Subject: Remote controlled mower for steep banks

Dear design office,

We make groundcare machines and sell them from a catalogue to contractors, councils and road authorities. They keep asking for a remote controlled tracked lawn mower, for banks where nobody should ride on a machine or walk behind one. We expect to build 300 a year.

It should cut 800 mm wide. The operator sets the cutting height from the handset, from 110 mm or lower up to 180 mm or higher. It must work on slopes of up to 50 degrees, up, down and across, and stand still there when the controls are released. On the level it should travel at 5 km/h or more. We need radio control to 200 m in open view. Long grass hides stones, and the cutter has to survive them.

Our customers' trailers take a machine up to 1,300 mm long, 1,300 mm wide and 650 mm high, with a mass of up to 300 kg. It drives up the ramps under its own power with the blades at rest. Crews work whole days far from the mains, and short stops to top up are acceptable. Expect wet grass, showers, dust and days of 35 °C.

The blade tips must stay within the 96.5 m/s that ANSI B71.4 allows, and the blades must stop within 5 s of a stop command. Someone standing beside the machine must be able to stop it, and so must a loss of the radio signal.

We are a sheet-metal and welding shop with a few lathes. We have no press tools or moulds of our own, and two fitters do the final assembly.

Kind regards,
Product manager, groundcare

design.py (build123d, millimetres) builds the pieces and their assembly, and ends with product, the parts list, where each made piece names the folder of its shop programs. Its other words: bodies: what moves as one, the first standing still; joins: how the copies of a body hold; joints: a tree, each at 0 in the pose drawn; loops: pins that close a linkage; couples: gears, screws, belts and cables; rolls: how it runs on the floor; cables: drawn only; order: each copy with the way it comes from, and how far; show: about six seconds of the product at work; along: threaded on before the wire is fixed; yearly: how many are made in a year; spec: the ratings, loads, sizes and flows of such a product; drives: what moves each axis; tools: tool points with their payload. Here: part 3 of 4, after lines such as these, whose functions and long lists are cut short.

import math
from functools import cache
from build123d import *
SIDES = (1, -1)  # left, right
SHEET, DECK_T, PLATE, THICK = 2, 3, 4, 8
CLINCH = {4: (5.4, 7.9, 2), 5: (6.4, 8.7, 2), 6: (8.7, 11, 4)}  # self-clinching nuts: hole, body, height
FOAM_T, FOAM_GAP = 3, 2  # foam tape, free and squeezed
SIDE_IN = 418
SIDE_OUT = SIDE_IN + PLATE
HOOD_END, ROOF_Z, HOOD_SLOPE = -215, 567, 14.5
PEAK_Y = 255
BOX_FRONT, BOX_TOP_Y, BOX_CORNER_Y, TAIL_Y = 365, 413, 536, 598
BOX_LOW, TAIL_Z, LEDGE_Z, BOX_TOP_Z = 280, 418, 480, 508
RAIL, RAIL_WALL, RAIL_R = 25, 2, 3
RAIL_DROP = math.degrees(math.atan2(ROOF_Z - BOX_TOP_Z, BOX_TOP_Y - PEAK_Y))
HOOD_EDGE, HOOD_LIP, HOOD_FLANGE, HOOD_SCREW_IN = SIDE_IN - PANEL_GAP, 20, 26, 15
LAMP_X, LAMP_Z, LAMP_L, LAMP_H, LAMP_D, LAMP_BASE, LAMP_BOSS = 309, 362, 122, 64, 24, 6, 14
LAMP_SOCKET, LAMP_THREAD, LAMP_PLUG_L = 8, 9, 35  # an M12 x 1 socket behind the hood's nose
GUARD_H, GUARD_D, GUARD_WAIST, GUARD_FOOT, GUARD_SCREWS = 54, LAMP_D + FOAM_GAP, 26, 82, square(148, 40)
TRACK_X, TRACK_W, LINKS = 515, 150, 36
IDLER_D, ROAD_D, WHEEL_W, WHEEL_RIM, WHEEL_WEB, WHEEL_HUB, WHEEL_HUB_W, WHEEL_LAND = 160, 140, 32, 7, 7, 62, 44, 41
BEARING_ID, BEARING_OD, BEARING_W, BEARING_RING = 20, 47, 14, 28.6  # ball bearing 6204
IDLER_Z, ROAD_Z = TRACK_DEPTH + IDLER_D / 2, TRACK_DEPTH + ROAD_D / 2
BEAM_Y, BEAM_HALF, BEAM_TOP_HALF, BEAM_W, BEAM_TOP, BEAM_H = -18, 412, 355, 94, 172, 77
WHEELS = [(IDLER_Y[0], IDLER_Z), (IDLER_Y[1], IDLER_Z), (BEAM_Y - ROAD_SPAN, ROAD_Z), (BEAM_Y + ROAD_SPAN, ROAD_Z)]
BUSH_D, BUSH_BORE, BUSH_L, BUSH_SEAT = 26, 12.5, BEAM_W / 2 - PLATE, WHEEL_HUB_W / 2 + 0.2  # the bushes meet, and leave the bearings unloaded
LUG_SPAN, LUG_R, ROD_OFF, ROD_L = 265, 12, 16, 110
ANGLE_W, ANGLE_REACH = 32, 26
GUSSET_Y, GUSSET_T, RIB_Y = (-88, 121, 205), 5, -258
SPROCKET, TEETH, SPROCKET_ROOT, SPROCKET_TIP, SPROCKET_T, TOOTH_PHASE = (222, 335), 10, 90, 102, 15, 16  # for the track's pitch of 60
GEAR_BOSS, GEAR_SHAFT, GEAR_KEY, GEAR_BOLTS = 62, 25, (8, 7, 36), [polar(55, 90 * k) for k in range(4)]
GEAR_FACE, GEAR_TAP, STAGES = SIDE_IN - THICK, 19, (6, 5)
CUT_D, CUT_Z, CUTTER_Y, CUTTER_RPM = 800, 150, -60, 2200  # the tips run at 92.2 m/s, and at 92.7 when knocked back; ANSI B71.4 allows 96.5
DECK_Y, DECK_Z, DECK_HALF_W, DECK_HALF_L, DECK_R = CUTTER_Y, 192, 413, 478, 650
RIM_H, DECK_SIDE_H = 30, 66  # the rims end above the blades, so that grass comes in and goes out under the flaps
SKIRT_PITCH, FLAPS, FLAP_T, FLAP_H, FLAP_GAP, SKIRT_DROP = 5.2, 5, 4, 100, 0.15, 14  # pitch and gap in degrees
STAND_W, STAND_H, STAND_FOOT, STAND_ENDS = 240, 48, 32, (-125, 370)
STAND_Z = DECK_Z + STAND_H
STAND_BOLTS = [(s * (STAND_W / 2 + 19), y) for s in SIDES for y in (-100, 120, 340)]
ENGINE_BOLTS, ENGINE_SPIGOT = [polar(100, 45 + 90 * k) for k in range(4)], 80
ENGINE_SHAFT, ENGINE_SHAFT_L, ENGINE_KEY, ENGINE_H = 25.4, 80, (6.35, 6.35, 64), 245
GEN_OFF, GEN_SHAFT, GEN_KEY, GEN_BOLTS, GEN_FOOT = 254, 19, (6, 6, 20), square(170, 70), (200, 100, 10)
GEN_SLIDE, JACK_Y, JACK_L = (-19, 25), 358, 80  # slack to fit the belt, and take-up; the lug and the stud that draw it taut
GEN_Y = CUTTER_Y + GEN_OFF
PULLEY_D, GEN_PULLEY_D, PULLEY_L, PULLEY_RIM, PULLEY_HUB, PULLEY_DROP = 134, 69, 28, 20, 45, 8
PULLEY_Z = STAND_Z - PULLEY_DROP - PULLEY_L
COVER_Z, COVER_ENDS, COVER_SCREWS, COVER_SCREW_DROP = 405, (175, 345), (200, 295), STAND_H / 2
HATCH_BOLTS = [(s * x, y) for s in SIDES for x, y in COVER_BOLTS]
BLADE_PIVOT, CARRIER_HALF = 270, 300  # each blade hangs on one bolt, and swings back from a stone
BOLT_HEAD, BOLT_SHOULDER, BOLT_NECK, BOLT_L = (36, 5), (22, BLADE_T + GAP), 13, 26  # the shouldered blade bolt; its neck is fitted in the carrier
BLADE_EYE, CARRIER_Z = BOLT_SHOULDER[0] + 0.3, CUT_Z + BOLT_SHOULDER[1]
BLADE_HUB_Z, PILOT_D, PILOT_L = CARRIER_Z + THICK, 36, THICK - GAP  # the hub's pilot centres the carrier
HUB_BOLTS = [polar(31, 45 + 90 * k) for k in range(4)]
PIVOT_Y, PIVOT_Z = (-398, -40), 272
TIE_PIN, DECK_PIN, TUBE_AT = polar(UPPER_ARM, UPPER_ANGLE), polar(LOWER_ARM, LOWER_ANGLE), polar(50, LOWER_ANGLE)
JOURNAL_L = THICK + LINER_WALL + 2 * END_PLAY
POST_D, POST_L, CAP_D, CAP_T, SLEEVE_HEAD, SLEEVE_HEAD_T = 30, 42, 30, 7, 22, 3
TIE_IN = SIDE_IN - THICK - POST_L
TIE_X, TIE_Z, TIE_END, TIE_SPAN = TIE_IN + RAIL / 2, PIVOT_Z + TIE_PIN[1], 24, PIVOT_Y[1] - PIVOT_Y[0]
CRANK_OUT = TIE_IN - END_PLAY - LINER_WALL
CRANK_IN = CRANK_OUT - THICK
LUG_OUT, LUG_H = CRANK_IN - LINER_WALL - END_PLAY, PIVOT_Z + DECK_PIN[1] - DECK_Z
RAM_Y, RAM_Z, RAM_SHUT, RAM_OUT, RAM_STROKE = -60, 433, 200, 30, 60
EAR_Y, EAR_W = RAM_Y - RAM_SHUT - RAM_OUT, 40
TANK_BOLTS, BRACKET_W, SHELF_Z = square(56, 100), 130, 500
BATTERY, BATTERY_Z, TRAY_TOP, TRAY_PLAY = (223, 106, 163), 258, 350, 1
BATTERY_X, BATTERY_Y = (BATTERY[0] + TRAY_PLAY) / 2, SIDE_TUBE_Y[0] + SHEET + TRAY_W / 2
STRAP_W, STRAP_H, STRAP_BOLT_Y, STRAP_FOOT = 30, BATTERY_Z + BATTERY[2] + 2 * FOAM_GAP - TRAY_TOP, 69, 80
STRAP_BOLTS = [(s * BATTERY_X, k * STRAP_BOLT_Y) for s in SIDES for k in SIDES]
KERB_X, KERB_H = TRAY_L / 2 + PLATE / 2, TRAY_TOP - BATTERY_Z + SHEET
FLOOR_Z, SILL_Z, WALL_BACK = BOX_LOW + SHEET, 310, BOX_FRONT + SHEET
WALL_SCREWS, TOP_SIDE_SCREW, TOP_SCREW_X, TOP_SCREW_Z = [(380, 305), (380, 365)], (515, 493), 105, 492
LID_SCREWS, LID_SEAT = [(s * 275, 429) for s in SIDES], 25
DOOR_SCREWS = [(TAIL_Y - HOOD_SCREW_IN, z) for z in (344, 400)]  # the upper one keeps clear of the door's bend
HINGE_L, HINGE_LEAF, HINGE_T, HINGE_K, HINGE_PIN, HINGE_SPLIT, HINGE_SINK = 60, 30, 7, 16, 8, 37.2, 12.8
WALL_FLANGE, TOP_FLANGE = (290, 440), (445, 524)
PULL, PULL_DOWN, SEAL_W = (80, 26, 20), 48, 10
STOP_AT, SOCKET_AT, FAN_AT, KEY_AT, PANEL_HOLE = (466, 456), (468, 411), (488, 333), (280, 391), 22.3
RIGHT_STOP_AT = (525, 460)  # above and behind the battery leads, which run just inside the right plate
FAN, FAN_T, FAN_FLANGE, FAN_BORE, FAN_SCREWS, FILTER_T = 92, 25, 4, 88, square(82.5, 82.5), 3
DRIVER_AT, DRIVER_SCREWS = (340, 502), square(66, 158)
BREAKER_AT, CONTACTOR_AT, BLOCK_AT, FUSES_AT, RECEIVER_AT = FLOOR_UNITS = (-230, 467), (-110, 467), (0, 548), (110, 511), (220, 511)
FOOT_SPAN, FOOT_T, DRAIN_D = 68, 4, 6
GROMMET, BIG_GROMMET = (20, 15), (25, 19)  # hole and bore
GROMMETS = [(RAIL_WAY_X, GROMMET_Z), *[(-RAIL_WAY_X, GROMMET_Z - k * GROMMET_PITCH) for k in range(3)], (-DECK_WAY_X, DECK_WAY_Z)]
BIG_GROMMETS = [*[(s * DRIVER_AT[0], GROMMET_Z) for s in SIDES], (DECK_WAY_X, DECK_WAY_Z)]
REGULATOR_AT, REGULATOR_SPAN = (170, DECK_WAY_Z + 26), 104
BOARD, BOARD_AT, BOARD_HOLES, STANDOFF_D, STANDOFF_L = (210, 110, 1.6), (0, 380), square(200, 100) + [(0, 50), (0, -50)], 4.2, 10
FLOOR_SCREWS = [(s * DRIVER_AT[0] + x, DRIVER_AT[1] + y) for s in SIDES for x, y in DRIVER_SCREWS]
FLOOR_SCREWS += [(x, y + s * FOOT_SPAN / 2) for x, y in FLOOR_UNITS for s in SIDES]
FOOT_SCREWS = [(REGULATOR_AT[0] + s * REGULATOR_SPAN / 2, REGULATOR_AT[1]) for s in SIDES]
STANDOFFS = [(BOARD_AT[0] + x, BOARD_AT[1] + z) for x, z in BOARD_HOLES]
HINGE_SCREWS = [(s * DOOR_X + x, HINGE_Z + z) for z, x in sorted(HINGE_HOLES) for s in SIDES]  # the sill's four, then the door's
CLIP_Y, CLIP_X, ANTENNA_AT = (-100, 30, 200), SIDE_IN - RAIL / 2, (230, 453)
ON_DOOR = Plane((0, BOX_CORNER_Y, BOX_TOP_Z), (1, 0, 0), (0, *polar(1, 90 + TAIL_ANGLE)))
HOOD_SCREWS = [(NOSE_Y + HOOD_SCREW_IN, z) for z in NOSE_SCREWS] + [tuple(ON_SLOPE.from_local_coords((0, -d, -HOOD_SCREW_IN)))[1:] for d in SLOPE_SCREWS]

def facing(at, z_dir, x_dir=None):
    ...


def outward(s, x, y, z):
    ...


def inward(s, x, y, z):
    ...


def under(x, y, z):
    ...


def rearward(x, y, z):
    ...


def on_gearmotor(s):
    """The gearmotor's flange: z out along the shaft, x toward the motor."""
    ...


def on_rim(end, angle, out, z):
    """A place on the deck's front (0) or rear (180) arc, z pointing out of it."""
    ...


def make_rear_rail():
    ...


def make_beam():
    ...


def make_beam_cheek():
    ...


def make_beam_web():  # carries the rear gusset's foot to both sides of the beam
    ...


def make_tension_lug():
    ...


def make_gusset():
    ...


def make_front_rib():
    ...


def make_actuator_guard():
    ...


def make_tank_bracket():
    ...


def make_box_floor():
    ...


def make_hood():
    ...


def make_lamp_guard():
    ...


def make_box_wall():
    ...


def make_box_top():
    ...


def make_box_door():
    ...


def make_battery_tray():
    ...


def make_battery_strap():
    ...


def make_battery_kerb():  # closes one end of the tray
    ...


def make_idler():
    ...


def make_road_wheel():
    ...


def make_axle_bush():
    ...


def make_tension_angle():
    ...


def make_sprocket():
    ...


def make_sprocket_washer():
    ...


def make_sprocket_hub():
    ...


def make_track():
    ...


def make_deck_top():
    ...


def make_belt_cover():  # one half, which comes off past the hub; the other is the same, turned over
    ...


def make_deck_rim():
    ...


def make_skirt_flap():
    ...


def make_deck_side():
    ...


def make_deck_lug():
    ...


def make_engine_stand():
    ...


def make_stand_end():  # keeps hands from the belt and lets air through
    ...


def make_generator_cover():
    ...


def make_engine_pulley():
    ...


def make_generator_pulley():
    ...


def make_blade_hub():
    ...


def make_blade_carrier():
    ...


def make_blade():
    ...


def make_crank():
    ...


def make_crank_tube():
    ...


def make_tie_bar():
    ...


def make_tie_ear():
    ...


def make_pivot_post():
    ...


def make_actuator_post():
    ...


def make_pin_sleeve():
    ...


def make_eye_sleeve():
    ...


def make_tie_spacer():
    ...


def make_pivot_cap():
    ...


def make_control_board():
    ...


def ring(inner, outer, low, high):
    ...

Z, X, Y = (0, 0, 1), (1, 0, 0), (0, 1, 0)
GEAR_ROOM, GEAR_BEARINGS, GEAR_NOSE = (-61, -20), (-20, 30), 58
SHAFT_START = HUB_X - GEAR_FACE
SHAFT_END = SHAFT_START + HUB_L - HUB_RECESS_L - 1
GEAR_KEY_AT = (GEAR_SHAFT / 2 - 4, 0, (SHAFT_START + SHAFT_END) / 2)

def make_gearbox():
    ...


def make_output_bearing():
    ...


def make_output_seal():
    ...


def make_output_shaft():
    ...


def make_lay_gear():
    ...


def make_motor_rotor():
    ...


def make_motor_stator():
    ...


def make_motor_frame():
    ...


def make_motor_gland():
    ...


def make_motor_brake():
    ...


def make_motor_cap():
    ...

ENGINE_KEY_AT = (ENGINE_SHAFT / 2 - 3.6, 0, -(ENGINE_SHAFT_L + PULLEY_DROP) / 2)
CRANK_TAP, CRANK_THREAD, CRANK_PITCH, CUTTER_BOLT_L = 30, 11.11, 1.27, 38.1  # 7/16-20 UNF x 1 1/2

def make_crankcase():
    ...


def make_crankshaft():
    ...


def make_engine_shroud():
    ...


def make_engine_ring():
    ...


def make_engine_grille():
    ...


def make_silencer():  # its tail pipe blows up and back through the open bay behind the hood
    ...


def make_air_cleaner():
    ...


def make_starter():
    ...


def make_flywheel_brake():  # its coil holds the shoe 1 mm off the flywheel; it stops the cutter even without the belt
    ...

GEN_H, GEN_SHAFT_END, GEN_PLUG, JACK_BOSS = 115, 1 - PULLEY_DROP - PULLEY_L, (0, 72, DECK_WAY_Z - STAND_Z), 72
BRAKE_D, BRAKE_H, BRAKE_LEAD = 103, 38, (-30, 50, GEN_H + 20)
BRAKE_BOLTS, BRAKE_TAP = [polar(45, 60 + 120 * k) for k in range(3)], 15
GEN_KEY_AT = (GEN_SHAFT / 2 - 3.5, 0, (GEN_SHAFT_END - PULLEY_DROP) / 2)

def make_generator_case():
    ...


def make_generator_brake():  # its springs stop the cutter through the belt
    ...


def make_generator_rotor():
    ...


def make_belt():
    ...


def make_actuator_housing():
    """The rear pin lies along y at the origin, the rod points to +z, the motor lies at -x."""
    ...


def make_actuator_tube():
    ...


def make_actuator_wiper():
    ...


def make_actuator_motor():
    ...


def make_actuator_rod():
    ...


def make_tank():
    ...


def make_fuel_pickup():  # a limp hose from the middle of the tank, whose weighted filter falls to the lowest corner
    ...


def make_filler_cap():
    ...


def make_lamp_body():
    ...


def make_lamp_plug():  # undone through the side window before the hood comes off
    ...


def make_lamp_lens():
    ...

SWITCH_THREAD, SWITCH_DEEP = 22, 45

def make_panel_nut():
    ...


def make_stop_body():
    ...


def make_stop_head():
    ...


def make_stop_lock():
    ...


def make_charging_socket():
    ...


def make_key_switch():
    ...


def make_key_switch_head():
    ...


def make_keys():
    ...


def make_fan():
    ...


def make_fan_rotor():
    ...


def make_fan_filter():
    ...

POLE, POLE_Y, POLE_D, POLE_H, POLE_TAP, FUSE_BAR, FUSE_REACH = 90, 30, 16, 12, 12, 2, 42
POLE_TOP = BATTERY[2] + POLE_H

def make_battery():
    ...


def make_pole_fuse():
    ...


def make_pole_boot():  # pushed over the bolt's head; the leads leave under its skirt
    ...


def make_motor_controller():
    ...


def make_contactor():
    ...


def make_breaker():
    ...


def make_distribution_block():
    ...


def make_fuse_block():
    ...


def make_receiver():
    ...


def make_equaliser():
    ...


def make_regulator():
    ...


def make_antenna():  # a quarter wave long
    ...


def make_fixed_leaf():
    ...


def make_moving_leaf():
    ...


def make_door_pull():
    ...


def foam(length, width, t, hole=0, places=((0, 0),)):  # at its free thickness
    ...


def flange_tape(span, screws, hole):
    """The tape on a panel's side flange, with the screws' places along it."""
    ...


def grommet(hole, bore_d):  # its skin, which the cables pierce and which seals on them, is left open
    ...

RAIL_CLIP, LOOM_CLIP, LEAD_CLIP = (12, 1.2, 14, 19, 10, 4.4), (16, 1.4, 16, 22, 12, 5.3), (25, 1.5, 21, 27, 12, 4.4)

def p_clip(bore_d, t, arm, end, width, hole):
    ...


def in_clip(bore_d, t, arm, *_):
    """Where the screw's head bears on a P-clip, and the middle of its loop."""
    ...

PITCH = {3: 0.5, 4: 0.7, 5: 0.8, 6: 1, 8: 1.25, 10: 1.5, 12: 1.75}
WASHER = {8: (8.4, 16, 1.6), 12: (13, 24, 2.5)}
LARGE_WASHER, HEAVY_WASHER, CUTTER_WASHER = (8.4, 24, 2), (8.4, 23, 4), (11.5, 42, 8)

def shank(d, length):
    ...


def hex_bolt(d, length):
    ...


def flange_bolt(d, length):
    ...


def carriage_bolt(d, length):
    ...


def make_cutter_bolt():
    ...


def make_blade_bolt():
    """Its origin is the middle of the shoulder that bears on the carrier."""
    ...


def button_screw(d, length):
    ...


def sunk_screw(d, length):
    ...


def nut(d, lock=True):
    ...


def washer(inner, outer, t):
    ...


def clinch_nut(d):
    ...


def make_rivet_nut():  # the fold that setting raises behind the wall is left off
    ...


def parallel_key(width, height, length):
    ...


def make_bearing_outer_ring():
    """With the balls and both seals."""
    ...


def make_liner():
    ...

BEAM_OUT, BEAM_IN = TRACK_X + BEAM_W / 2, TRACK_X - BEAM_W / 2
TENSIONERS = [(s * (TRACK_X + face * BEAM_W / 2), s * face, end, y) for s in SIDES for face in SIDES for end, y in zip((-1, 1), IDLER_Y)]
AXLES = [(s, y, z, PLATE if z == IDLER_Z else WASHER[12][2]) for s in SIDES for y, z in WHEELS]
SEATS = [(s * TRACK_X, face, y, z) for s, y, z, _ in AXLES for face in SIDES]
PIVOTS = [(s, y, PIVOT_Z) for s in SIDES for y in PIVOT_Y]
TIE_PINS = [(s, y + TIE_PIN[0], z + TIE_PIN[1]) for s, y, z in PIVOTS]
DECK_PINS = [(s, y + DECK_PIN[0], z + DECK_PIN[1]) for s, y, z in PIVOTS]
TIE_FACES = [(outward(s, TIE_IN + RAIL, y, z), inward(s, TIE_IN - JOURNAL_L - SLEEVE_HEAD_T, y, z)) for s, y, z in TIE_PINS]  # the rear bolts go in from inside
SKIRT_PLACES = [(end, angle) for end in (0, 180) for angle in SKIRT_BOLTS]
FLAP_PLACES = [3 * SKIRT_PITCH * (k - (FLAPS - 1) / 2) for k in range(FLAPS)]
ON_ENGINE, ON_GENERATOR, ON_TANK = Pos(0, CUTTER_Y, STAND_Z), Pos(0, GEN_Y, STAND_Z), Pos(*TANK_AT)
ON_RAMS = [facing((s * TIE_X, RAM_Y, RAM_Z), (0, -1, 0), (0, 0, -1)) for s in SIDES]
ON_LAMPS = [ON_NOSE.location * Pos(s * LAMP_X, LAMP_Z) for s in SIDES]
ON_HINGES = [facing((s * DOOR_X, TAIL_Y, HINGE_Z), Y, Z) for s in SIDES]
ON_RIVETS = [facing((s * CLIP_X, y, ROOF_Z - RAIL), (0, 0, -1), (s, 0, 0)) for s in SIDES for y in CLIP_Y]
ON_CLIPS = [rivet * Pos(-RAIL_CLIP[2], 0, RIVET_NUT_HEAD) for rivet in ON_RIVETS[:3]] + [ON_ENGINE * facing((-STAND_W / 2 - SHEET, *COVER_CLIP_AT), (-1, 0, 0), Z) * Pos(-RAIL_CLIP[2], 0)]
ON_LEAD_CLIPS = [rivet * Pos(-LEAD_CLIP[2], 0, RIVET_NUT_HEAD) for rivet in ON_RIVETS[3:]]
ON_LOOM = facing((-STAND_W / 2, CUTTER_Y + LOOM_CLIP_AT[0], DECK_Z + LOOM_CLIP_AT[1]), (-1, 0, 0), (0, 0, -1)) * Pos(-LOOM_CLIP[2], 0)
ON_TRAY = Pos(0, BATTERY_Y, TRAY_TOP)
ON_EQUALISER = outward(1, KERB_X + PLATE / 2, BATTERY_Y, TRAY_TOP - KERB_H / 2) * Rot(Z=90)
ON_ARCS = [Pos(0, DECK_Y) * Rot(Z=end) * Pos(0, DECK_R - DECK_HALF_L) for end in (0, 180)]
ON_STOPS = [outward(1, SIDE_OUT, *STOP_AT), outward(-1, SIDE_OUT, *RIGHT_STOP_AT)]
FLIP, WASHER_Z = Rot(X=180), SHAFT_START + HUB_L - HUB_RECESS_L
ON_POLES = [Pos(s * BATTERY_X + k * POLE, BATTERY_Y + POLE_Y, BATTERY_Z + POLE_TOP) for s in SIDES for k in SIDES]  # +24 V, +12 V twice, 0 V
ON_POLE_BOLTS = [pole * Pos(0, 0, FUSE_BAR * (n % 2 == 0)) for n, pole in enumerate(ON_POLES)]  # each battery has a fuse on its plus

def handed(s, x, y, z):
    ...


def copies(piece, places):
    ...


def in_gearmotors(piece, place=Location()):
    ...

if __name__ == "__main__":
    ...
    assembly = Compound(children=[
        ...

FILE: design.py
        *copies(make_rear_rail(), [Pos(s * CLIP_X, PEAK_Y, ROOF_Z) * Rot(X=-RAIL_DROP) for s in SIDES]),  # Rear rail
        *copies(make_beam(), [handed(s, TRACK_X, BEAM_Y, BEAM_TOP) for s in SIDES]),  # Beam
        *copies(make_beam_cheek(), [handed(s, BEAM_IN + PLATE / 2, BEAM_Y, BEAM_TOP) for s in SIDES]),  # Beam cheek
        *copies(make_beam_web(), [Pos(s * TRACK_X, GUSSET_Y[-1], BEAM_TOP - PLATE) for s in SIDES]),  # Beam web
        *copies(make_tension_lug(), [handed(way, way * x, BEAM_Y + end * LUG_SPAN, IDLER_Z) for x, way, end, _ in TENSIONERS]),  # Tension lug
        *copies(make_gusset(), [handed(s, SIDE_OUT, y, BEAM_TOP) for s in SIDES for y in GUSSET_Y]),  # Gusset
        *copies(make_front_rib(), [handed(s, SIDE_OUT, RIB_Y, BEAM_TOP) for s in SIDES]),  # Front rib
        Pos(SIDE_IN, RAM_Y + 10, SHELF_Z - DECK_T / 2) * make_actuator_guard(),  # Actuator guard-1
        ON_TANK * make_tank_bracket(),  # Tank bracket-1
        make_box_floor(),  # Box floor-1
        Pos(0, BATTERY_Y, BATTERY_Z) * make_battery_tray(),  # Battery tray-1
        *copies(make_battery_kerb(), [Pos(s * KERB_X, BATTERY_Y, TRAY_TOP - KERB_H / 2) for s in SIDES]),  # Battery kerb

        make_hood(),  # Hood-1
        *copies(button_screw(6, 12), [outward(s, SIDE_OUT, *p) for s in SIDES for p in HOOD_SCREWS]),  # Hood screw
        *copies(clinch_nut(6), [inward(s, HOOD_EDGE - SHEET, *p) for s in SIDES for p in HOOD_SCREWS]),  # Hood nut
        *copies(foam(110, 50, FOAM_T, LAMP_BOSS + 0.5), ON_LAMPS),  # Lamp pad
        *copies(make_lamp_body(), [lamp * Pos(0, 0, FOAM_GAP) for lamp in ON_LAMPS]),  # Lamp body
        *copies(make_lamp_lens(), [lamp * Pos(0, 0, FOAM_GAP) for lamp in ON_LAMPS]),  # Lamp lens
        *copies(make_lamp_plug(), [lamp * Pos(0, 0, -LAMP_SOCKET) * FLIP for lamp in ON_LAMPS]),  # Lamp plug
        *copies(make_lamp_guard(), ON_LAMPS),  # Lamp guard
        *copies(button_screw(5, 8), [lamp * Pos(*p, SHEET) for lamp in ON_LAMPS for p in GUARD_SCREWS]),  # Lamp screw
        *copies(clinch_nut(5), [lamp * Pos(*p, -SHEET) * FLIP for lamp in ON_LAMPS for p in GUARD_SCREWS]),  # Lamp nut

        *copies(make_track(), [Pos(s * TRACK_X, 0, 0) for s in SIDES]),  # Track
        *copies(make_idler(), [outward(s, TRACK_X, *p) for s in SIDES for p in WHEELS[:2]]),  # Idler
        *copies(make_road_wheel(), [outward(s, TRACK_X, *p) for s in SIDES for p in WHEELS[2:]]),  # Road wheel
        *copies(make_bearing_outer_ring(), [inward(f, f * x + WHEEL_HUB_W / 2, y, z) for x, f, y, z in SEATS]),  # Bearing outer ring
        *copies(ring(BEARING_ID, BEARING_RING, 0, BEARING_W), [inward(f, f * x + WHEEL_HUB_W / 2, y, z) for x, f, y, z in SEATS]),  # Bearing inner ring
        *copies(make_axle_bush(), [inward(f, f * x + BUSH_SEAT, y, z) for x, f, y, z in SEATS]),  # Axle bush
        *copies(hex_bolt(12, 120), [outward(s, BEAM_OUT + t, y, z) for s, y, z, t in AXLES]),  # Axle bolt
        *copies(nut(12), [inward(s, BEAM_IN - t, y, z) for s, y, z, t in AXLES]),  # Axle nut
        *copies(washer(*WASHER[12]), [way(s, x, *p) for s in SIDES for way, x in ((outward, BEAM_OUT), (inward, BEAM_IN)) for p in WHEELS[2:]]),  # Axle washer
        *copies(make_tension_angle(), [facing((x, y, IDLER_Z), (way, 0, 0), (0, -end, 0)) for x, way, end, y in TENSIONERS]),  # Tension angle
        *copies(shank(10, ROD_L), [facing((x + way * ROD_OFF, y - end * (ANGLE_REACH - PLATE), IDLER_Z), (0, end, 0)) for x, way, end, y in TENSIONERS]),  # Tension rod
        *copies(nut(10, False), [facing((x + way * ROD_OFF, BEAM_Y + end * (LUG_SPAN + k * THICK / 2), IDLER_Z), (0, k * end, 0), Z) for x, way, end, _ in TENSIONERS for k in SIDES]),  # Tension nut

        *copies(make_sprocket(), [Pos(s * TRACK_X, *SPROCKET) for s in SIDES]),  # Sprocket
        *in_gearmotors(make_sprocket_hub(), Pos(0, 0, SHAFT_START)),  # Sprocket hub
        *in_gearmotors(parallel_key(*GEAR_KEY), facing(GEAR_KEY_AT, X, Z)),  # Sprocket key
        *in_gearmotors(make_sprocket_washer(), Pos(0, 0, WASHER_Z + THICK / 2)),  # Sprocket washer
        *in_gearmotors(hex_bolt(10, 25), Pos(0, 0, WASHER_Z + THICK)),  # Sprocket bolt
        *in_gearmotors(make_gearbox()),  # Gearbox
        *copies(make_output_bearing(), [on_gearmotor(s) * Pos(0, 0, z) for s in SIDES for z in GEAR_BEARINGS]),  # Output bearing
        *in_gearmotors(make_output_seal()),  # Output seal
        *in_gearmotors(make_output_shaft()),  # Output shaft
        *in_gearmotors(make_lay_gear()),  # Lay gear
        *in_gearmotors(make_motor_rotor()),  # Motor rotor
        *in_gearmotors(make_motor_stator()),  # Motor stator
        *in_gearmotors(make_motor_frame()),  # Motor frame
        *in_gearmotors(make_motor_gland()),  # Motor gland
        *in_gearmotors(make_motor_brake()),  # Motor brake
        *in_gearmotors(make_motor_cap()),  # Motor cap
        *copies(flange_bolt(10, 30), [on_gearmotor(s) * Pos(*p, THICK + PLATE) for s in SIDES for p in GEAR_BOLTS]),  # Gearbox bolt

        Pos(0, DECK_Y, DECK_Z) * make_deck_top(),  # Deck top-1
        *copies(make_deck_rim(), [arc * Pos(0, 0, DECK_Z - DECK_T) for arc in ON_ARCS]),  # Deck rim
        *copies(make_deck_side(), [Pos(s * (DECK_HALF_W - DECK_T / 2), DECK_Y, DECK_Z - DECK_T - DECK_SIDE_H / 2) for s in SIDES]),  # Deck side
        *copies(make_deck_lug(), [Pos(s * (LUG_OUT - THICK / 2), y, DECK_Z) for s, y, _ in DECK_PINS]),  # Deck lug

        *copies(make_skirt_flap(), [arc * Pos(0, 0, DECK_Z) * Rot(Z=a) for arc in ON_ARCS for a in FLAP_PLACES]),  # Skirt flap
        *copies(flange_bolt(6, 16), [on_rim(*p, FLAP_T, DECK_Z - SKIRT_DROP) for p in SKIRT_PLACES]),  # Skirt bolt
        *copies(nut(6), [on_rim(*p, -DECK_T, DECK_Z - SKIRT_DROP) * FLIP for p in SKIRT_PLACES]),  # Skirt nut
        *copies(make_belt_cover(), [Pos(0, CUTTER_Y, DECK_Z - 1.5 * DECK_T) * Rot(Y=turn) for turn in (0, 180)]),  # Belt cover
        *copies(flange_bolt(6, 12), [under(x, CUTTER_Y + y, DECK_Z - 2 * DECK_T) for x, y in HATCH_BOLTS]),  # Hatch bolt
        *copies(clinch_nut(6), [Pos(x, CUTTER_Y + y, DECK_Z) for x, y in HATCH_BOLTS]),  # Hatch nut
        Pos(0, CUTTER_Y, DECK_Z) * make_engine_stand(),  # Engine stand-1
        *copies(make_stand_end(), [Pos(0, CUTTER_Y + y + 7 * s, DECK_Z) for s, y in zip(SIDES, STAND_ENDS)]),  # Stand end
        ON_ENGINE * Pos(0, JACK_Y, 0) * Rot(Y=-90) * make_tension_lug(),  # Jack lug-1
        *copies(flange_bolt(8, 20), [under(x, CUTTER_Y + y, DECK_Z - DECK_T) for x, y in STAND_BOLTS]),  # Stand bolt
        *copies(nut(8), [Pos(x, CUTTER_Y + y, DECK_Z + PLATE) * Rot(Z=30) for x, y in STAND_BOLTS]),  # Stand nut
        ON_ENGINE * make_crankcase(),  # Crankcase-1
        ON_ENGINE * make_crankshaft(),  # Crankshaft-1
        ON_ENGINE * make_engine_shroud(),  # Engine shroud-1
        ON_ENGINE * make_engine_ring(),  # Engine ring-1
        ON_ENGINE * make_engine_grille(),  # Engine grille-1
        ON_ENGINE * make_silencer(),  # Silencer-1
        ON_ENGINE * make_air_cleaner(),  # Air cleaner-1
        ON_ENGINE * make_starter(),  # Starter-1
        ON_ENGINE * make_flywheel_brake(),  # Flywheel brake-1
        *copies(flange_bolt(10, 20), [ON_ENGINE * under(*p, -PLATE) for p in ENGINE_BOLTS]),  # Engine bolt
        ON_ENGINE * facing(ENGINE_KEY_AT, X, Z) * parallel_key(*ENGINE_KEY),  # Engine key-1
        Pos(0, CUTTER_Y, PULLEY_Z) * make_engine_pulley(),  # Engine pulley-1
        Pos(0, CUTTER_Y, PULLEY_Z + PULLEY_RIM / 2) * make_belt(),  # Belt-1
        ON_GENERATOR * make_generator_case(),  # Generator case-1
        ON_GENERATOR * make_generator_rotor(),  # Generator rotor-1
        ON_GENERATOR * make_generator_brake(),  # Generator brake-1
        *copies(hex_bolt(5, 50), [ON_GENERATOR * Pos(*p, GEN_H + BRAKE_H) for p in BRAKE_BOLTS]),  # Brake bolt
        *copies(carriage_bolt(8, 30), [ON_GENERATOR * under(*p, -PLATE) for p in GEN_BOLTS]),  # Generator bolt
        *copies(nut(8), [ON_GENERATOR * Pos(*p, GEN_FOOT[2]) for p in GEN_BOLTS]),  # Generator nut
        ON_GENERATOR * rearward(0, JACK_BOSS - 15 + JACK_L, ROD_OFF) * shank(10, JACK_L),  # Jack rod-1
        ON_ENGINE * rearward(0, JACK_Y + THICK / 2, ROD_OFF) * nut(10),  # Jack nut-1
        ON_GENERATOR * facing(GEN_KEY_AT, X, Z) * parallel_key(*GEN_KEY),  # Generator key-1
        Pos(0, GEN_Y, PULLEY_Z) * make_generator_pulley(),  # Generator pulley-1
        under(0, GEN_Y, PULLEY_Z) * washer(*HEAVY_WASHER),  # Pulley washer-1
        under(0, GEN_Y, PULLEY_Z - HEAVY_WASHER[2]) * hex_bolt(8, 20),  # Pulley bolt-1
        ON_ENGINE * make_generator_cover(),  # Generator cover-1
        *copies(flange_bolt(6, 12), [outward(s, STAND_W / 2 + SHEET, CUTTER_Y + y, STAND_Z - COVER_SCREW_DROP) for s in SIDES for y in COVER_SCREWS]),  # Cover bolt
        *copies(clinch_nut(6), [inward(s, STAND_W / 2 - PLATE, CUTTER_Y + y, STAND_Z - COVER_SCREW_DROP) for s in SIDES for y in COVER_SCREWS]),  # Cover nut
        ON_LOOM * p_clip(*LOOM_CLIP),  # Loom clip-1
        ON_LOOM * in_clip(*LOOM_CLIP)[0] * button_screw(5, 10),  # Loom screw-1
        ON_LOOM * Pos(LOOM_CLIP[2], 0, -PLATE) * FLIP * clinch_nut(5),  # Loom nut-1
        ON_CLIPS[-1] * Pos(RAIL_CLIP[2], 0, -SHEET) * FLIP * clinch_nut(4),  # Cover clip nut-1
        Pos(0, CUTTER_Y, BLADE_HUB_Z) * make_blade_hub(),  # Blade hub-1
        Pos(0, CUTTER_Y, CARRIER_Z) * make_blade_carrier(),  # Blade carrier-1
        *copies(make_blade(), [handed(s, 0, CUTTER_Y, CUT_Z) for s in SIDES]),  # Blade
        *copies(make_blade_bolt(), [under(s * BLADE_PIVOT, CUTTER_Y, CARRIER_Z) for s in SIDES]),  # Blade bolt
        *copies(nut(12), [Pos(s * BLADE_PIVOT, CUTTER_Y, BLADE_HUB_Z) for s in SIDES]),  # Blade nut
        *copies(flange_bolt(8, 20), [under(x, CUTTER_Y + y, CARRIER_Z) for x, y in HUB_BOLTS]),  # Hub bolt
        under(0, CUTTER_Y, CARRIER_Z) * washer(*CUTTER_WASHER),  # Cutter washer-1
        under(0, CUTTER_Y, CARRIER_Z - CUTTER_WASHER[2]) * make_cutter_bolt(),  # Cutter bolt-1

        *copies(make_crank(), [Pos(s * (CRANK_IN + THICK / 2), y, z) for s, y, z in PIVOTS]),  # Crank
        Pos(0, PIVOT_Y[0] + TUBE_AT[0], PIVOT_Z + TUBE_AT[1]) * make_crank_tube(),  # Crank tube-1
        *copies(make_liner(), [place for p, t, d in zip(PIVOTS, TIE_PINS, DECK_PINS) for place in (outward(p[0], CRANK_OUT, *p[1:]), outward(t[0], CRANK_OUT, *t[1:]), inward(d[0], CRANK_IN, *d[1:]))]),  # Crank bush
        *copies(make_pivot_post(), [inward(s, TIE_IN, y, z) for s, y, z in PIVOTS]),  # Pivot post
        *copies(make_pivot_cap(), [outward(s, SIDE_OUT, y, z) for s, y, z in PIVOTS]),  # Pivot cap
        *copies(sunk_screw(8, 85), [outward(s, SIDE_OUT + CAP_T, y, z) for s, y, z in PIVOTS]),  # Pivot screw
        *copies(washer(*LARGE_WASHER), [inward(s, TIE_IN - JOURNAL_L, y, z) for s, y, z in PIVOTS]),  # Pivot washer
        *copies(nut(8), [inward(s, TIE_IN - JOURNAL_L - LARGE_WASHER[2], y, z) for s, y, z in PIVOTS]),  # Pivot nut
        *copies(make_pin_sleeve(), [outward(s, TIE_IN - JOURNAL_L, y, z) for s, y, z in TIE_PINS] + [inward(s, LUG_OUT + JOURNAL_L, y, z) for s, y, z in DECK_PINS]),  # Pin sleeve
        *copies(make_tie_spacer(), [inward(s, TIE_IN + RAIL_WALL, y, z) for s, y, z in TIE_PINS]),  # Tie spacer
        *copies(hex_bolt(8, 50), [faces[n % 2] for n, faces in enumerate(TIE_FACES)]),  # Tie bolt
        *copies(nut(8), [faces[1 - n % 2] for n, faces in enumerate(TIE_FACES)]),  # Tie nut
        *copies(hex_bolt(8, 35), [outward(s, LUG_OUT + JOURNAL_L + SLEEVE_HEAD_T, y, z) for s, y, z in DECK_PINS]),  # Lug bolt
        *copies(nut(8), [inward(s, LUG_OUT - THICK, y, z) for s, y, z in DECK_PINS]),  # Lug nut
        *copies(make_tie_bar(), [Pos(s * TIE_X, PIVOT_Y[0] + TIE_PIN[0], TIE_Z) for s in SIDES]),  # Tie bar
        *copies(make_tie_ear(), [Pos(s * (TIE_X + k * (RAIL + PLATE) / 2), EAR_Y, RAM_Z) for s in SIDES for k in SIDES]),  # Tie ear
        *copies(make_eye_sleeve(), [inward(s, TIE_IN, EAR_Y, RAM_Z) for s in SIDES]),  # Eye sleeve
        *copies(hex_bolt(8, 45), [outward(s, TIE_IN + RAIL + PLATE, EAR_Y, RAM_Z) for s in SIDES]),  # Eye bolt
        *copies(nut(8), [inward(s, TIE_IN - PLATE, EAR_Y, RAM_Z) for s in SIDES]),  # Eye nut
        *copies(make_actuator_housing(), ON_RAMS),  # Actuator housing
        *copies(make_actuator_tube(), ON_RAMS),  # Actuator tube
        *copies(make_actuator_wiper(), ON_RAMS),  # Actuator wiper
        *copies(make_actuator_motor(), ON_RAMS),  # Actuator motor
        *copies(make_actuator_rod(), [ram * Pos(0, 0, RAM_OUT) for ram in ON_RAMS]),  # Actuator rod
        *copies(make_actuator_post(), [inward(s, TIE_IN + RAIL, RAM_Y, RAM_Z) for s in SIDES]),  # Actuator post
        *copies(hex_bolt(8, 70), [outward(s, SIDE_OUT + WASHER[8][2], RAM_Y, RAM_Z) for s in SIDES]),  # Post bolt
        *copies(washer(*WASHER[8]), [way(s, x, RAM_Y, RAM_Z) for s in SIDES for way, x in ((outward, SIDE_OUT), (inward, TIE_IN))]),  # Post washer
        *copies(nut(8), [inward(s, TIE_IN - WASHER[8][2], RAM_Y, RAM_Z) for s in SIDES]),  # Post nut

        ON_TANK * make_tank(),  # Fuel tank-1
        ON_TANK * make_filler_cap(),  # Filler cap-1
        ON_TANK * make_fuel_pickup(),  # Fuel pickup-1
        *copies(flange_bolt(6, 12), [ON_TANK * under(*p, -DECK_T) for p in TANK_BOLTS]),  # Tank bolt

        make_box_wall(),  # Box wall-1
        *copies(button_screw(6, 12), [outward(s, SIDE_OUT, *p) for s in SIDES for p in WALL_SCREWS]),  # Wall screw
        *copies(clinch_nut(6), [inward(s, HOOD_EDGE - SHEET, *p) for s in SIDES for p in WALL_SCREWS]),  # Wall nut
        *copies(flange_tape(WALL_FLANGE, [z for _, z in WALL_SCREWS], CLINCH[6][0]), [facing((s * HOOD_EDGE, WALL_SCREWS[0][0], sum(WALL_FLANGE) / 2), (s, 0, 0), Z) for s in SIDES]),  # Wall seal
        *copies(grommet(*GROMMET), [facing((x, BOX_FRONT, z), (0, -1, 0)) for x, z in GROMMETS]),  # Grommet
        *copies(grommet(*BIG_GROMMET), [facing((x, BOX_FRONT, z), (0, -1, 0)) for x, z in BIG_GROMMETS]),  # Conduit grommet
        make_box_top(),  # Box top-1
        *copies(button_screw(5, 10), [outward(s, SIDE_OUT, *TOP_SIDE_SCREW) for s in SIDES]),  # Top screw
        *copies(clinch_nut(5), [inward(s, HOOD_EDGE - SHEET, *TOP_SIDE_SCREW) for s in SIDES]),  # Top nut
        *copies(flange_tape(TOP_FLANGE, TOP_SIDE_SCREW[:1], CLINCH[5][0]), [outward(s, HOOD_EDGE, sum(TOP_FLANGE) / 2, TOP_SIDE_SCREW[1]) for s in SIDES]),  # Top seal
        *copies(button_screw(5, 8), [Pos(*p, BOX_TOP_Z) for p in LID_SCREWS] + [facing((s * TOP_SCREW_X, BOX_TOP_Y, TOP_SCREW_Z), (0, -1, 0)) for s in SIDES]),  # Lid screw
        *copies(clinch_nut(5), [under(*p, BOX_TOP_Z - 2 * SHEET) for p in LID_SCREWS] + [rearward(s * TOP_SCREW_X, BOX_TOP_Y + 2 * SHEET, TOP_SCREW_Z) for s in SIDES]),  # Lid nut
        ON_DOOR.location * Pos(0, SEAL_W, -SHEET - FOAM_GAP) * foam(2 * HOOD_EDGE, SEAL_W, FOAM_T),  # Door seal-1
        ON_DOOR.location * Pos(0, PULL_DOWN) * make_door_pull(),  # Door pull-1
        make_box_door(),  # Box door-1
        *copies(make_fixed_leaf(), ON_HINGES),  # Hinge fixed leaf
        *copies(make_moving_leaf(), ON_HINGES),  # Hinge moving leaf
        *copies(sunk_screw(6, 16), [rearward(x, TAIL_Y + HINGE_T + 1.12 * 6 - HINGE_SINK / 2, z) for x, z in HINGE_SCREWS]),  # Hinge screw
        *copies(clinch_nut(6), [rearward(x, TAIL_Y - SHEET, z) * FLIP for x, z in HINGE_SCREWS]),  # Hinge nut
        *copies(button_screw(5, 10), [outward(s, SIDE_OUT, *p) for s in SIDES for p in DOOR_SCREWS]),  # Door screw
        *copies(clinch_nut(5), [inward(s, HOOD_EDGE - SHEET, *p) for s in SIDES for p in DOOR_SCREWS]),  # Door nut
        *copies(make_battery(), [Pos(s * BATTERY_X, BATTERY_Y, BATTERY_Z) for s in SIDES]),  # Battery
        ON_POLES[0] * make_pole_fuse(),  # Main fuse-1
        ON_POLES[2] * make_pole_fuse(),  # Starter fuse-1
        *copies(flange_bolt(6, 10), ON_POLE_BOLTS),  # Pole bolt
        *copies(make_pole_boot(), ON_POLE_BOLTS),  # Pole boot
        *copies(make_battery_strap(), [ON_TRAY * Pos(s * BATTERY_X, 0) for s in SIDES]),  # Battery strap
        *copies(foam(STRAP_W, 100, 2 * FOAM_T), [ON_TRAY * under(s * BATTERY_X, 0, STRAP_H) for s in SIDES]),  # Strap pad
        *copies(flange_bolt(6, 12), [ON_TRAY * Pos(*p, DECK_T) for p in STRAP_BOLTS]),  # Strap bolt
        *copies(clinch_nut(6), [ON_TRAY * under(*p, -SHEET) for p in STRAP_BOLTS]),  # Strap nut
        ON_EQUALISER * make_equaliser(),  # Equaliser-1
        *copies(button_screw(4, 8), [ON_EQUALISER * Pos(0, s * FOOT_SPAN / 2, FOOT_T) for s in SIDES]),  # Equaliser screw
        *copies(make_motor_controller(), [Pos(s * DRIVER_AT[0], DRIVER_AT[1], FLOOR_Z) for s in SIDES]),  # Motor controller
        Pos(*CONTACTOR_AT, FLOOR_Z) * make_contactor(),  # Contactor-1
        Pos(*BREAKER_AT, FLOOR_Z) * make_breaker(),  # Breaker-1
        Pos(*BLOCK_AT, FLOOR_Z) * make_distribution_block(),  # Distribution block-1
        Pos(*FUSES_AT, FLOOR_Z) * make_fuse_block(),  # Fuse block-1
        Pos(*RECEIVER_AT, FLOOR_Z) * make_receiver(),  # Receiver-1
        *copies(button_screw(4, 10), [Pos(*p, FLOOR_Z + FOOT_T) for p in FLOOR_SCREWS]),  # Floor screw
        *copies(clinch_nut(4), [under(*p, BOX_LOW) for p in FLOOR_SCREWS]),  # Floor nut
        rearward(REGULATOR_AT[0], WALL_BACK, REGULATOR_AT[1]) * make_regulator(),  # Regulator-1
        *copies(button_screw(4, 10), [rearward(x, WALL_BACK + FOOT_T, z) for x, z in FOOT_SCREWS]),  # Foot screw
        *copies(clinch_nut(4), [rearward(x, BOX_FRONT, z) * FLIP for x, z in FOOT_SCREWS]),  # Foot nut
        rearward(BOARD_AT[0], BOX_FRONT + STANDOFF_L, BOARD_AT[1]) * make_control_board(),  # Control board-1
        *copies(ring(3, STANDOFF_D, 0, STANDOFF_L), [rearward(x, BOX_FRONT, z) for x, z in STANDOFFS]),  # Standoff
        *copies(button_screw(3, 6), [rearward(x, BOX_FRONT + STANDOFF_L + BOARD[2], z) for x, z in STANDOFFS]),  # Board screw
        Pos(*ANTENNA_AT, BOX_TOP_Z) * make_antenna(),  # Antenna-1
        under(*ANTENNA_AT, BOX_TOP_Z - SHEET) * nut(6, False),  # Antenna nut-1
        *copies(make_stop_body(), ON_STOPS),  # Stop body
        *copies(make_stop_head(), ON_STOPS),  # Stop head
        *copies(make_stop_lock(), ON_STOPS),  # Stop lock
        outward(1, SIDE_OUT, *SOCKET_AT) * make_charging_socket(),  # Charging socket-1
        Pos(*KEY_AT, LEDGE_Z) * make_key_switch(),  # Key switch-1
        Pos(*KEY_AT, LEDGE_Z) * make_key_switch_head(),  # Key switch head-1
        Pos(*KEY_AT, LEDGE_Z) * make_keys(),  # Keys-1
        *copies(make_panel_nut(), [inward(1, SIDE_IN, *STOP_AT), inward(1, SIDE_IN, *SOCKET_AT), under(*KEY_AT, LEDGE_Z - SHEET), inward(-1, SIDE_IN, *RIGHT_STOP_AT)]),  # Panel nut
        inward(1, SIDE_IN, *FAN_AT) * make_fan(),  # Fan frame-1
        inward(1, SIDE_IN, *FAN_AT) * make_fan_rotor(),  # Fan rotor-1
        *copies(make_fan_filter(), [outward(s, SIDE_OUT, *FAN_AT) for s in SIDES]),  # Fan filter
        *copies(button_screw(4, 40), [outward(1, SIDE_OUT + FILTER_T, *FAN_AT) * Pos(*p) for p in FAN_SCREWS]),  # Fan screw
        *copies(button_screw(4, 16), [outward(-1, SIDE_OUT + FILTER_T, *FAN_AT) * Pos(*p) for p in FAN_SCREWS]),  # Filter screw
        *copies(nut(4), [inward(s, x, *FAN_AT) * Pos(*p) for s, x in zip(SIDES, (SIDE_IN - FAN_T, SIDE_IN)) for p in FAN_SCREWS]),  # Fan nut
        *copies(make_rivet_nut(), ON_RIVETS),  # Clip nut
        *copies(p_clip(*RAIL_CLIP), ON_CLIPS),  # Cable clip
        *copies(p_clip(*LEAD_CLIP), ON_LEAD_CLIPS),  # Lead clip
        *copies(button_screw(4, 16), [clip * in_clip(*size)[0] for size, clips in ((LEAD_CLIP, ON_LEAD_CLIPS), (RAIL_CLIP, ON_CLIPS)) for clip in clips]),  # Clip screw
    ])


# ---------------------------------------------------------------- pieces

RED, BLACK, ZINC, BLACK_ZINC = "#e01a1c paint", "black paint", "zinc steel", "black zinc"
S235, S355, DC01, FREE_CUTTING = "mild steel S235", "structural steel S355", "steel DC01", "free-cutting steel 11SMnPb30"
GEARMOTOR = "brushless motor 24 V 1200 W at 3000 rpm, 5000 rpm at most, with spur gearbox 30:1, Hall sensors and spring brake 5 N m with hand release screws"
ENGINE = f"vertical-shaft petrol engine, one cylinder, 452 cc, 15 hp, governor set and sealed at {CUTTER_RPM} rpm, 12 V starter motor with fused harness, spring-closed flywheel brake 8 N m, 24 V 25 W, fuel pump, spark arrester, shaft 25.4 mm"
GENERATOR = "permanent-magnet generator 28 V 1500 W at 4300 rpm, foot flange, with spring brake 5 N m, 24 V 25 W"
ACTUATOR = "electric linear actuator 24 V, 1500 N, 6 mm/s, stroke 60, with end switches"
LAMP, FUEL_TANK = "sealed LED work lamp 24 V 9 W with M12 socket", "fuel tank 2.5 L with sealed cap and vent valve (air in at 1 kPa, relief at 5 kPa), weighted pick-up and shut-off tap"
STOP, KEY_SWITCH = "stop button 22 mm, key release, 2 NC, 10 A", "key switch 22 mm with mushroom head and two keys, 2 NO, 10 A"
BEARING = "sealed ball bearing 6204-2RS, 20 x 47 x 14"
HINGE, AXIAL_FAN = "torque hinge 60 x 60, left, 3 N m, for M6", "axial fan 92 x 92 x 25, 24 V, 87 m3/h"


def made(material, finish, *names):
    return {name: {"folder": name.lower().replace(" ", "_"), "material": material, "finish": finish} for name in names}


def stock(size, *names, **more):
    return {name: {"bought": size, **more} for name in names}


def unit(bought, material, finish, grams, *threads, **more):
    return {"bought": bought, "material": material, "finish": finish, "grams": grams, **({"threads": list(threads)} if threads else {}), **more}


def thread(d, place, start, end, male=False, pitch=None):
    return {"male": male, "d": d, "pitch": pitch or PITCH[d], "from": [*place, start], "to": [*place, end]}


def flanged(d, length, grams, *names):
    bolt = unit(f"hex flange bolt M{d} x {length}, class 8.8, zinc plated, DIN 6921", "steel, class 8.8", ZINC, grams, thread(d, (0, 0), -2 * PITCH[d], -length, True))
    return {name: bolt for name in names}


PANEL_THREAD = thread(SWITCH_THREAD, (0, 0), -0.5, -16, True, 1.5)
PIECES = {
    **made(S355, RED, "Left side plate", "Right side plate"),
    **made(S235, RED, "Cross tube", "Side tube", "Rear tube", "Motor plate", "Pivot pad", "Front rail", "Rear rail", "Beam", "Beam cheek", "Beam web", "Tension lug", "Gusset", "Front rib", "Actuator guard", "Tank bracket", "Battery kerb"),
    "Jack lug": {"folder": "tension_lug", "material": S235, "finish": BLACK},
    **made(DC01, RED, "Box floor", "Battery tray", "Hood", "Lamp guard", "Box top", "Box door"),
    **made(DC01, BLACK, "Box wall"),
    **made(DC01, "dark grey paint", "Generator cover"),
    **made(S235, BLACK, "Deck top", "Deck rim", "Deck side", "Deck lug", "Belt cover", "Engine stand", "Stand end", "Crank", "Crank tube", "Tie bar", "Tie ear", "Tension angle", "Sprocket hub", "Battery strap"),
    **made(S355, BLACK, "Sprocket", "Blade carrier"),
    **made(S355, BLACK_ZINC, "Sprocket washer"),
    **made("wear steel 450 HB", BLACK, "Blade"),
    **made("cast steel", ZINC, "Idler", "Road wheel"),
    **made(FREE_CUTTING, ZINC, "Axle bush", "Pivot cap", "Tie spacer", "Engine pulley", "Generator pulley"),
    **made("alloy steel 42CrMo4", ZINC, "Pivot post", "Actuator post", "Pin sleeve", "Eye sleeve"),
    **made("steel C45", ZINC, "Blade hub"),
    **made("rubber EPDM", "black rubber", "Skirt flap"),
    **made("FR4", "green plastic", "Control board"),
    **made(S235, RED, "Tube cap"),
    "Track": unit("rubber track 150 x 60 x 36 with steel cores and cords", "rubber", "black rubber", 12000),
    "Gearbox": unit(GEARMOTOR, "aluminium", BLACK, 2000, *[thread(10, p, 0, -GEAR_TAP) for p in GEAR_BOLTS]),
    "Output bearing": unit(GEARMOTOR, "bearing steel", "bright steel", 130),
    "Output seal": unit(GEARMOTOR, "steel and NBR", "black plastic", 15),
    "Output shaft": unit(GEARMOTOR, "steel", "bright steel", 1500, thread(10, (0, 0), SHAFT_END, SHAFT_END - 25)),
    "Lay gear": unit(GEARMOTOR, "steel", "bright steel", 500),
    "Motor rotor": unit(GEARMOTOR, "steel and magnets", "bright steel", 1700),
    "Motor stator": unit(GEARMOTOR, "electrical steel and copper", "copper", 2900),
    "Motor frame": unit(GEARMOTOR, "aluminium", "aluminium", 1000),
    "Motor gland": unit(GEARMOTOR, "pa6", "black plastic", 15),
    "Motor brake": unit(GEARMOTOR, "steel", ZINC, 1200),
    "Motor cap": unit(GEARMOTOR, "pa6", "black plastic", 250),
    "Crankcase": unit(ENGINE, "aluminium", "aluminium", 18500, *[thread(10, p, 0, 24) for p in ENGINE_BOLTS]),
    "Crankshaft": unit(ENGINE, "steel and cast iron", "bright steel", 9000, thread(CRANK_THREAD, (0, 0), -ENGINE_SHAFT_L, CRANK_TAP - ENGINE_SHAFT_L, pitch=CRANK_PITCH)),
    "Engine shroud": unit(ENGINE, "pa6, glass-filled", "black plastic", 1100),
    "Engine ring": unit(ENGINE, "pa6, glass-filled", "#e01a1c plastic", 60),
    "Engine grille": unit(ENGINE, "pa6, glass-filled", "black plastic", 90),
    "Silencer": unit(ENGINE, "aluminised steel", "blackened steel", 2000),
    "Air cleaner": unit(ENGINE, "pa6", "black plastic", 600),
    "Starter": unit(ENGINE, "steel", BLACK, 1600),
    "Flywheel brake": unit(ENGINE, "steel", ZINC, 250),
    "Generator case": unit(GENERATOR, "aluminium", "aluminium", 3800, {"male": False, "d": 10, "pitch": PITCH[10], "from": [0, JACK_BOSS, ROD_OFF], "to": [0, JACK_BOSS - 18, ROD_OFF]},
                           *[thread(5, p, GEN_H, GEN_H - BRAKE_TAP) for p in BRAKE_BOLTS]),
    "Generator brake": unit(GENERATOR, "steel", ZINC, 1200),
    "Generator rotor": unit(GENERATOR, "steel and magnets", "bright steel", 2000, thread(8, (0, 0), GEN_SHAFT_END, GEN_SHAFT_END + 20)),
    "Belt": unit("cogged V-belt AX, 13 x 8, inside length 800", "rubber", "black rubber", 88),
    "Actuator housing": unit(ACTUATOR, "zinc", BLACK, 420),
    "Actuator tube": unit(ACTUATOR, "aluminium", "aluminium", 100),
    "Actuator wiper": unit(ACTUATOR, "pa6", "black plastic", 10),
    "Actuator motor": unit(ACTUATOR, "steel", ZINC, 270),
    "Actuator rod": unit(ACTUATOR, "stainless steel", "stainless steel", 300),
    "Fuel tank": unit(FUEL_TANK, "HDPE", "white plastic", 450, *[thread(6, p, 0, 11) for p in TANK_BOLTS]),
    "Filler cap": unit(FUEL_TANK, "HDPE", "black plastic", 50),
    "Fuel pickup": unit(FUEL_TANK, "NBR and sintered bronze", "black rubber", 30),
    "Lamp body": unit(LAMP, "aluminium", "aluminium", 130, thread(12, (0, 0), -LAMP_SOCKET - FOAM_GAP, -LAMP_SOCKET - FOAM_GAP - LAMP_THREAD, True, 1)),
    "Lamp plug": unit("M12 cable plug, A-coded, IP67, 4 A", "pa6 and brass", "black plastic", 12, thread(12, (0, 0), 0, LAMP_THREAD + 1, pitch=1)),
    "Lamp lens": unit(LAMP, "PC", "clear", 40),
    "Battery": unit("sealed lead-acid battery 12 V 40 Ah, traction type, 223 x 106 x 175", "ABS and lead", "black plastic", 12000, *[thread(6, (s * POLE, POLE_Y), POLE_TOP, POLE_TOP - POLE_TAP) for s in SIDES]),
    "Motor controller": unit("brushless motor controller 24 V, 60 A, limited to 80 A, with field weakening and a key input that feeds its logic and brake output", "aluminium", "black anodised aluminium", 650),
    "Contactor": unit("main contactor 24 V coil, 200 A", "PBT", "black plastic", 350),
    "Breaker": unit("DC circuit breaker 24 V 175 A", "PBT", "white plastic", 180),
    "Fuse block": unit("fuse block 32 V with fuses of 80 A, 10 A and 5 A", "PBT and brass", "black plastic", 120),
    "Main fuse": unit("battery terminal fuse 200 A on its insulated holder", "tinned copper and PBT", "black plastic", 50),
    "Starter fuse": unit("battery terminal fuse 150 A on its insulated holder", "tinned copper and PBT", "black plastic", 50),
    "Pole boot": unit("battery terminal boot for an M6 bolt", "rubber", "black rubber", 10),
    "Equaliser": unit("battery equaliser for 2 x 12 V, 5 A, potted, with fused leads", "ABS", "black plastic", 130),
    "Distribution block": unit("two-pole distribution block 200 A, one outlet with a 15 A fuse", "PBT and brass", "grey plastic", 160),
    "Receiver": unit("radio receiver 2.4 GHz, 24 V, 10 channels with failsafe and a monitored stop relay, 2 NO, 8 A, 300 m", "ABS", "black plastic", 90),
    "Regulator": unit("rectifier-regulator 28 V 60 A in a finned case 170 x 119 x 50, set on heat paste", "aluminium", "black anodised aluminium", 1000),
    "Antenna": unit("stub antenna 2.4 GHz with M6 bulkhead thread", "brass and TPE", "black plastic", 10, thread(6, (0, 0), 0, -10, True)),
    "Stop body": unit(STOP, "pa6", "black plastic", 40, PANEL_THREAD),
    "Stop head": unit(STOP, "pa6", "#e01a1c plastic", 12),
    "Stop lock": unit(STOP, "zinc", "dark grey plastic", 10),
    "Charging socket": unit("charging socket 22 mm with flap, 24 V 10 A", "pa6", "black plastic", 25, PANEL_THREAD),
    "Key switch": unit(KEY_SWITCH, "pa6", "black plastic", 55, PANEL_THREAD),
    "Key switch head": unit(KEY_SWITCH, "aluminium", "#1f9bd8 paint", 50),
    "Keys": unit(KEY_SWITCH, "brass and pa6", "black plastic", 20),
    "Panel nut": unit("panel nut M22 x 1.5", "pa6", "black plastic", 3, thread(SWITCH_THREAD, (0, 0), 0, 5, pitch=1.5)),
    "Fan frame": unit(AXIAL_FAN, "pbt, glass-filled", "black plastic", 50),
    "Fan rotor": unit(AXIAL_FAN, "pbt, glass-filled", "dark grey plastic", 34),
    "Fan filter": unit("fan filter guard 92 mm with foam mat", "ABS", "black plastic", 20),
    "Hinge fixed leaf": unit(HINGE, "zinc die-cast", BLACK, 125),
    "Hinge moving leaf": unit(HINGE, "zinc die-cast", BLACK, 83),
    "Door pull": unit("snap-in flush pull 86 x 32, 20 deep, 2 mm panel", "pa6", "black plastic", 14),
    "Door seal": unit("self-adhesive foam tape 10 x 3, EPDM", "foam", "black rubber", 4),
    "Lamp pad": unit("self-adhesive foam pad 110 x 50 x 3, EPDM", "foam", "black rubber", 2),
    "Strap pad": unit("self-adhesive foam tape 30 x 6, EPDM", "foam", "black rubber", 3),
    "Wall seal": unit("self-adhesive foam tape 20 x 1.5, EPDM", "foam", "black rubber", 0.8),

    "Top seal": unit("self-adhesive foam tape 20 x 1.5, EPDM", "foam", "black rubber", 0.4),
    "Grommet": unit("membrane grommet for a 20 mm hole, 2 mm panel, cables to 15", "rubber", "black rubber", 2, flexible=True),
    "Conduit grommet": unit("rubber grommet for a 25 mm hole, 25 x 19, 2 mm panel", "rubber", "black rubber", 3, flexible=True),
    "Cable clip": unit("nylon P-clip 12 mm, 10 wide, M4, black", "pa6", "black plastic", 1),
    "Lead clip": unit("nylon P-clip 25 mm, 12 wide, M4, black", "pa6", "black plastic", 2.5),
    "Loom clip": unit("nylon P-clip 16 mm, 12 wide, M5, black", "pa6", "black plastic", 1.6),
    "Clip nut": unit("blind rivet nut M4, flat head, sheet 0.5-3, steel", ZINC, ZINC, 1.4, thread(4, (0, 0), -5.5, -10)),
    "Pivot washer": unit("large or penny washer ISO7093 M8, 24 x 2, zinc steel", "mild steel", ZINC, 6.2),
    "Crank bush": unit("flanged composite bush 12 x 14 x 9, flange 20", "mild steel strip with sintered bronze and PTFE lining", "tin-plated steel", 4),
    "Sprocket key": unit("parallel key DIN6885 A 8 x 7 x 36, steel C45", "steel C45", "bright steel", 15),
    "Generator key": unit("parallel key DIN6885 A 6 x 6 x 20, steel C45", "steel C45", "bright steel", 5),
    "Engine key": unit("parallel key 1/4 x 1/4 x 2 1/2 inch, round ends", "steel C45", "bright steel", 20),
    "Pulley washer": unit("heavy washer DIN 6340 M8, 23 x 4, hardened", "steel C45, hardened", BLACK_ZINC, 11),
    **flanged(6, 10, 7, "Pole bolt"),
    **flanged(6, 12, 7.5, "Tank bolt", "Strap bolt", "Cover bolt", "Hatch bolt"),
    **flanged(6, 16, 8, "Skirt bolt"),
    "Generator bolt": unit("cup square bolt M8 x 30, short square, class 8.8, zinc plated, ISO 8678", "steel, class 8.8", ZINC, 17, thread(8, (0, 0), -6, -30, True)),
    **flanged(8, 20, 17, "Stand bolt", "Hub bolt"),
    **flanged(10, 20, 28, "Engine bolt"),
    **flanged(10, 30, 33, "Gearbox bolt"),
    "Blade bolt": unit("shouldered mower blade bolt M12, shoulder 22 x 5.5, fitted neck 13, class 10.9", "steel, class 10.9", BLACK_ZINC, 72, thread(12, (0, 0), 1 - THICK, -BOLT_L, True)),
    "Cutter bolt": unit("hex bolt 7/16-20 UNF x 1 1/2, grade 8, with thread-locking patch", "steel, class 10.9", ZINC, 40, thread(CRANK_THREAD, (0, 0), -2, -CUTTER_BOLT_L, True, CRANK_PITCH)),
    "Cutter washer": unit("mower blade washer 7/16, 42 x 8, hardened", "steel C45, hardened", BLACK_ZINC, 80),
    "Bearing outer ring": unit(BEARING, "bearing steel", "bright steel", 76),
    "Bearing inner ring": unit(BEARING, "bearing steel", "bright steel", 30),
    **stock("ISO4017 M12x120", "Axle bolt", finish=BLACK_ZINC),
    "Sprocket bolt": unit("hex bolt M10 x 25, class 8.8, with thread-locking patch DIN 267-27", "steel, class 8.8", BLACK_ZINC, 26, thread(10, (0, 0), -2, -25, True)),
    **stock("ISO4017 M8x70", "Post bolt", finish=BLACK_ZINC),
    **stock("ISO4017 M8x50", "Tie bolt", finish=BLACK_ZINC),
    **stock("ISO4017 M8x45", "Eye bolt", finish=BLACK_ZINC),
    **stock("ISO4017 M8x35", "Lug bolt"),
    **stock("ISO4017 M8x20", "Pulley bolt"),
    **stock("ISO4017 M5x50", "Brake bolt"),
    **stock("ROD M10x110", "Tension rod", finish="stainless steel"),
    **stock("ROD M10x80", "Jack rod", finish="stainless steel"),
    **stock("ISO10642 M8x85", "Pivot screw", finish=ZINC),
    **stock("ISO10642 M6x16", "Hinge screw", finish=ZINC),
    **stock("ISO7380 M6x12", "Hood screw", "Wall screw", finish="stainless steel"),
    **stock("ISO7380 M5x10", "Top screw", "Door screw", "Loom screw", finish="stainless steel"),
    **stock("ISO7380 M5x8", "Lamp screw", "Lid screw", finish="stainless steel"),
    **stock("ISO7380 M4x40", "Fan screw", finish="stainless steel"),
    **stock("ISO7380 M4x16", "Clip screw", "Filter screw", finish="stainless steel"),
    **stock("ISO7380 M4x10", "Floor screw", "Foot screw", finish="stainless steel"),
    **stock("ISO7380 M4x8", "Equaliser screw", finish="stainless steel"),
    **stock("ISO7380 M3x6", "Board screw", finish="stainless steel"),
    **stock("ISO7040 M12", "Axle nut", "Blade nut"),
    **stock("ISO7040 M10", "Jack nut"),
    **stock("ISO7040 M8", "Stand nut", "Generator nut", "Pivot nut", "Tie nut", "Lug nut", "Eye nut", "Post nut"),
    **stock("ISO7040 M6", "Skirt nut"),
    **stock("ISO10511 M4", "Fan nut"),
    **stock("ISO4032 M10", "Tension nut"),
    **stock("ISO4032 M6", "Antenna nut"),
    **stock("ISO7089 M12", "Axle washer", finish=ZINC),
    **stock("ISO7089 M8", "Post washer", finish=BLACK_ZINC),
    **stock("CLINCH M6", "Hood nut", "Wall nut", "Strap nut", "Hinge nut", "Hatch nut", "Cover nut"),
    **stock("CLINCH M5", "Lamp nut", "Top nut", "Lid nut", "Door nut", "Loom nut"),
    **stock("CLINCH M4", "Floor nut", "Foot nut", "Cover clip nut"),
    **stock("STANDOFF M3x10", "Standoff"),
}


# ---------------------------------------------------------------- bodies, joins and joints

def share(name, k, count=1):
    """The k-th run of so many copies of a piece, counted from 0."""
    return [f"{name}-{k * count + n + 1}" for n in range(count)]


def nth(k, *names):
    return [f"{name}-{k + 1}" for name in names]


def every(name, count):
    return share(name, 0, count)


def joined(how, base, *others):
    return [[other, base, how] for other in others]


def hinge(name, on, at, axis=X, moves=None, **more):
    return {"name": name, "type": "hinge", "on": on, "moves": moves or name, "at": list(at), "axis": list(axis), **more}


def wheel_copy(k, w):
    return f"{'Idler' if w < 2 else 'Road wheel'}-{2 * k + w % 2 + 1}"


def gearmotor(k):
    return nth(k, "Gearbox", "Output seal", "Output shaft", "Lay gear", "Motor rotor", "Motor stator", "Motor frame", "Motor gland", "Motor brake", "Motor cap") + share("Output bearing", k, 2)


def actuator(k):
    return nth(k, "Actuator housing", "Actuator tube", "Actuator wiper", "Actuator motor")


HANDS, PLATES = ("left", "right"), ("Left side plate-1", "Right side plate-1")
WHEEL_NAMES = ("front idler", "rear idler", "front road wheel", "rear road wheel")
DOOR_LOCKS = {f"{hand} {level} door screw": (s, at) for s, hand in zip(SIDES, HANDS) for level, at in zip(("lower", "upper"), DOOR_SCREWS)}
ENGINE_BLOCK = nth(0, "Crankcase", "Engine shroud", "Engine ring", "Engine grille", "Silencer", "Air cleaner", "Starter", "Flywheel brake")
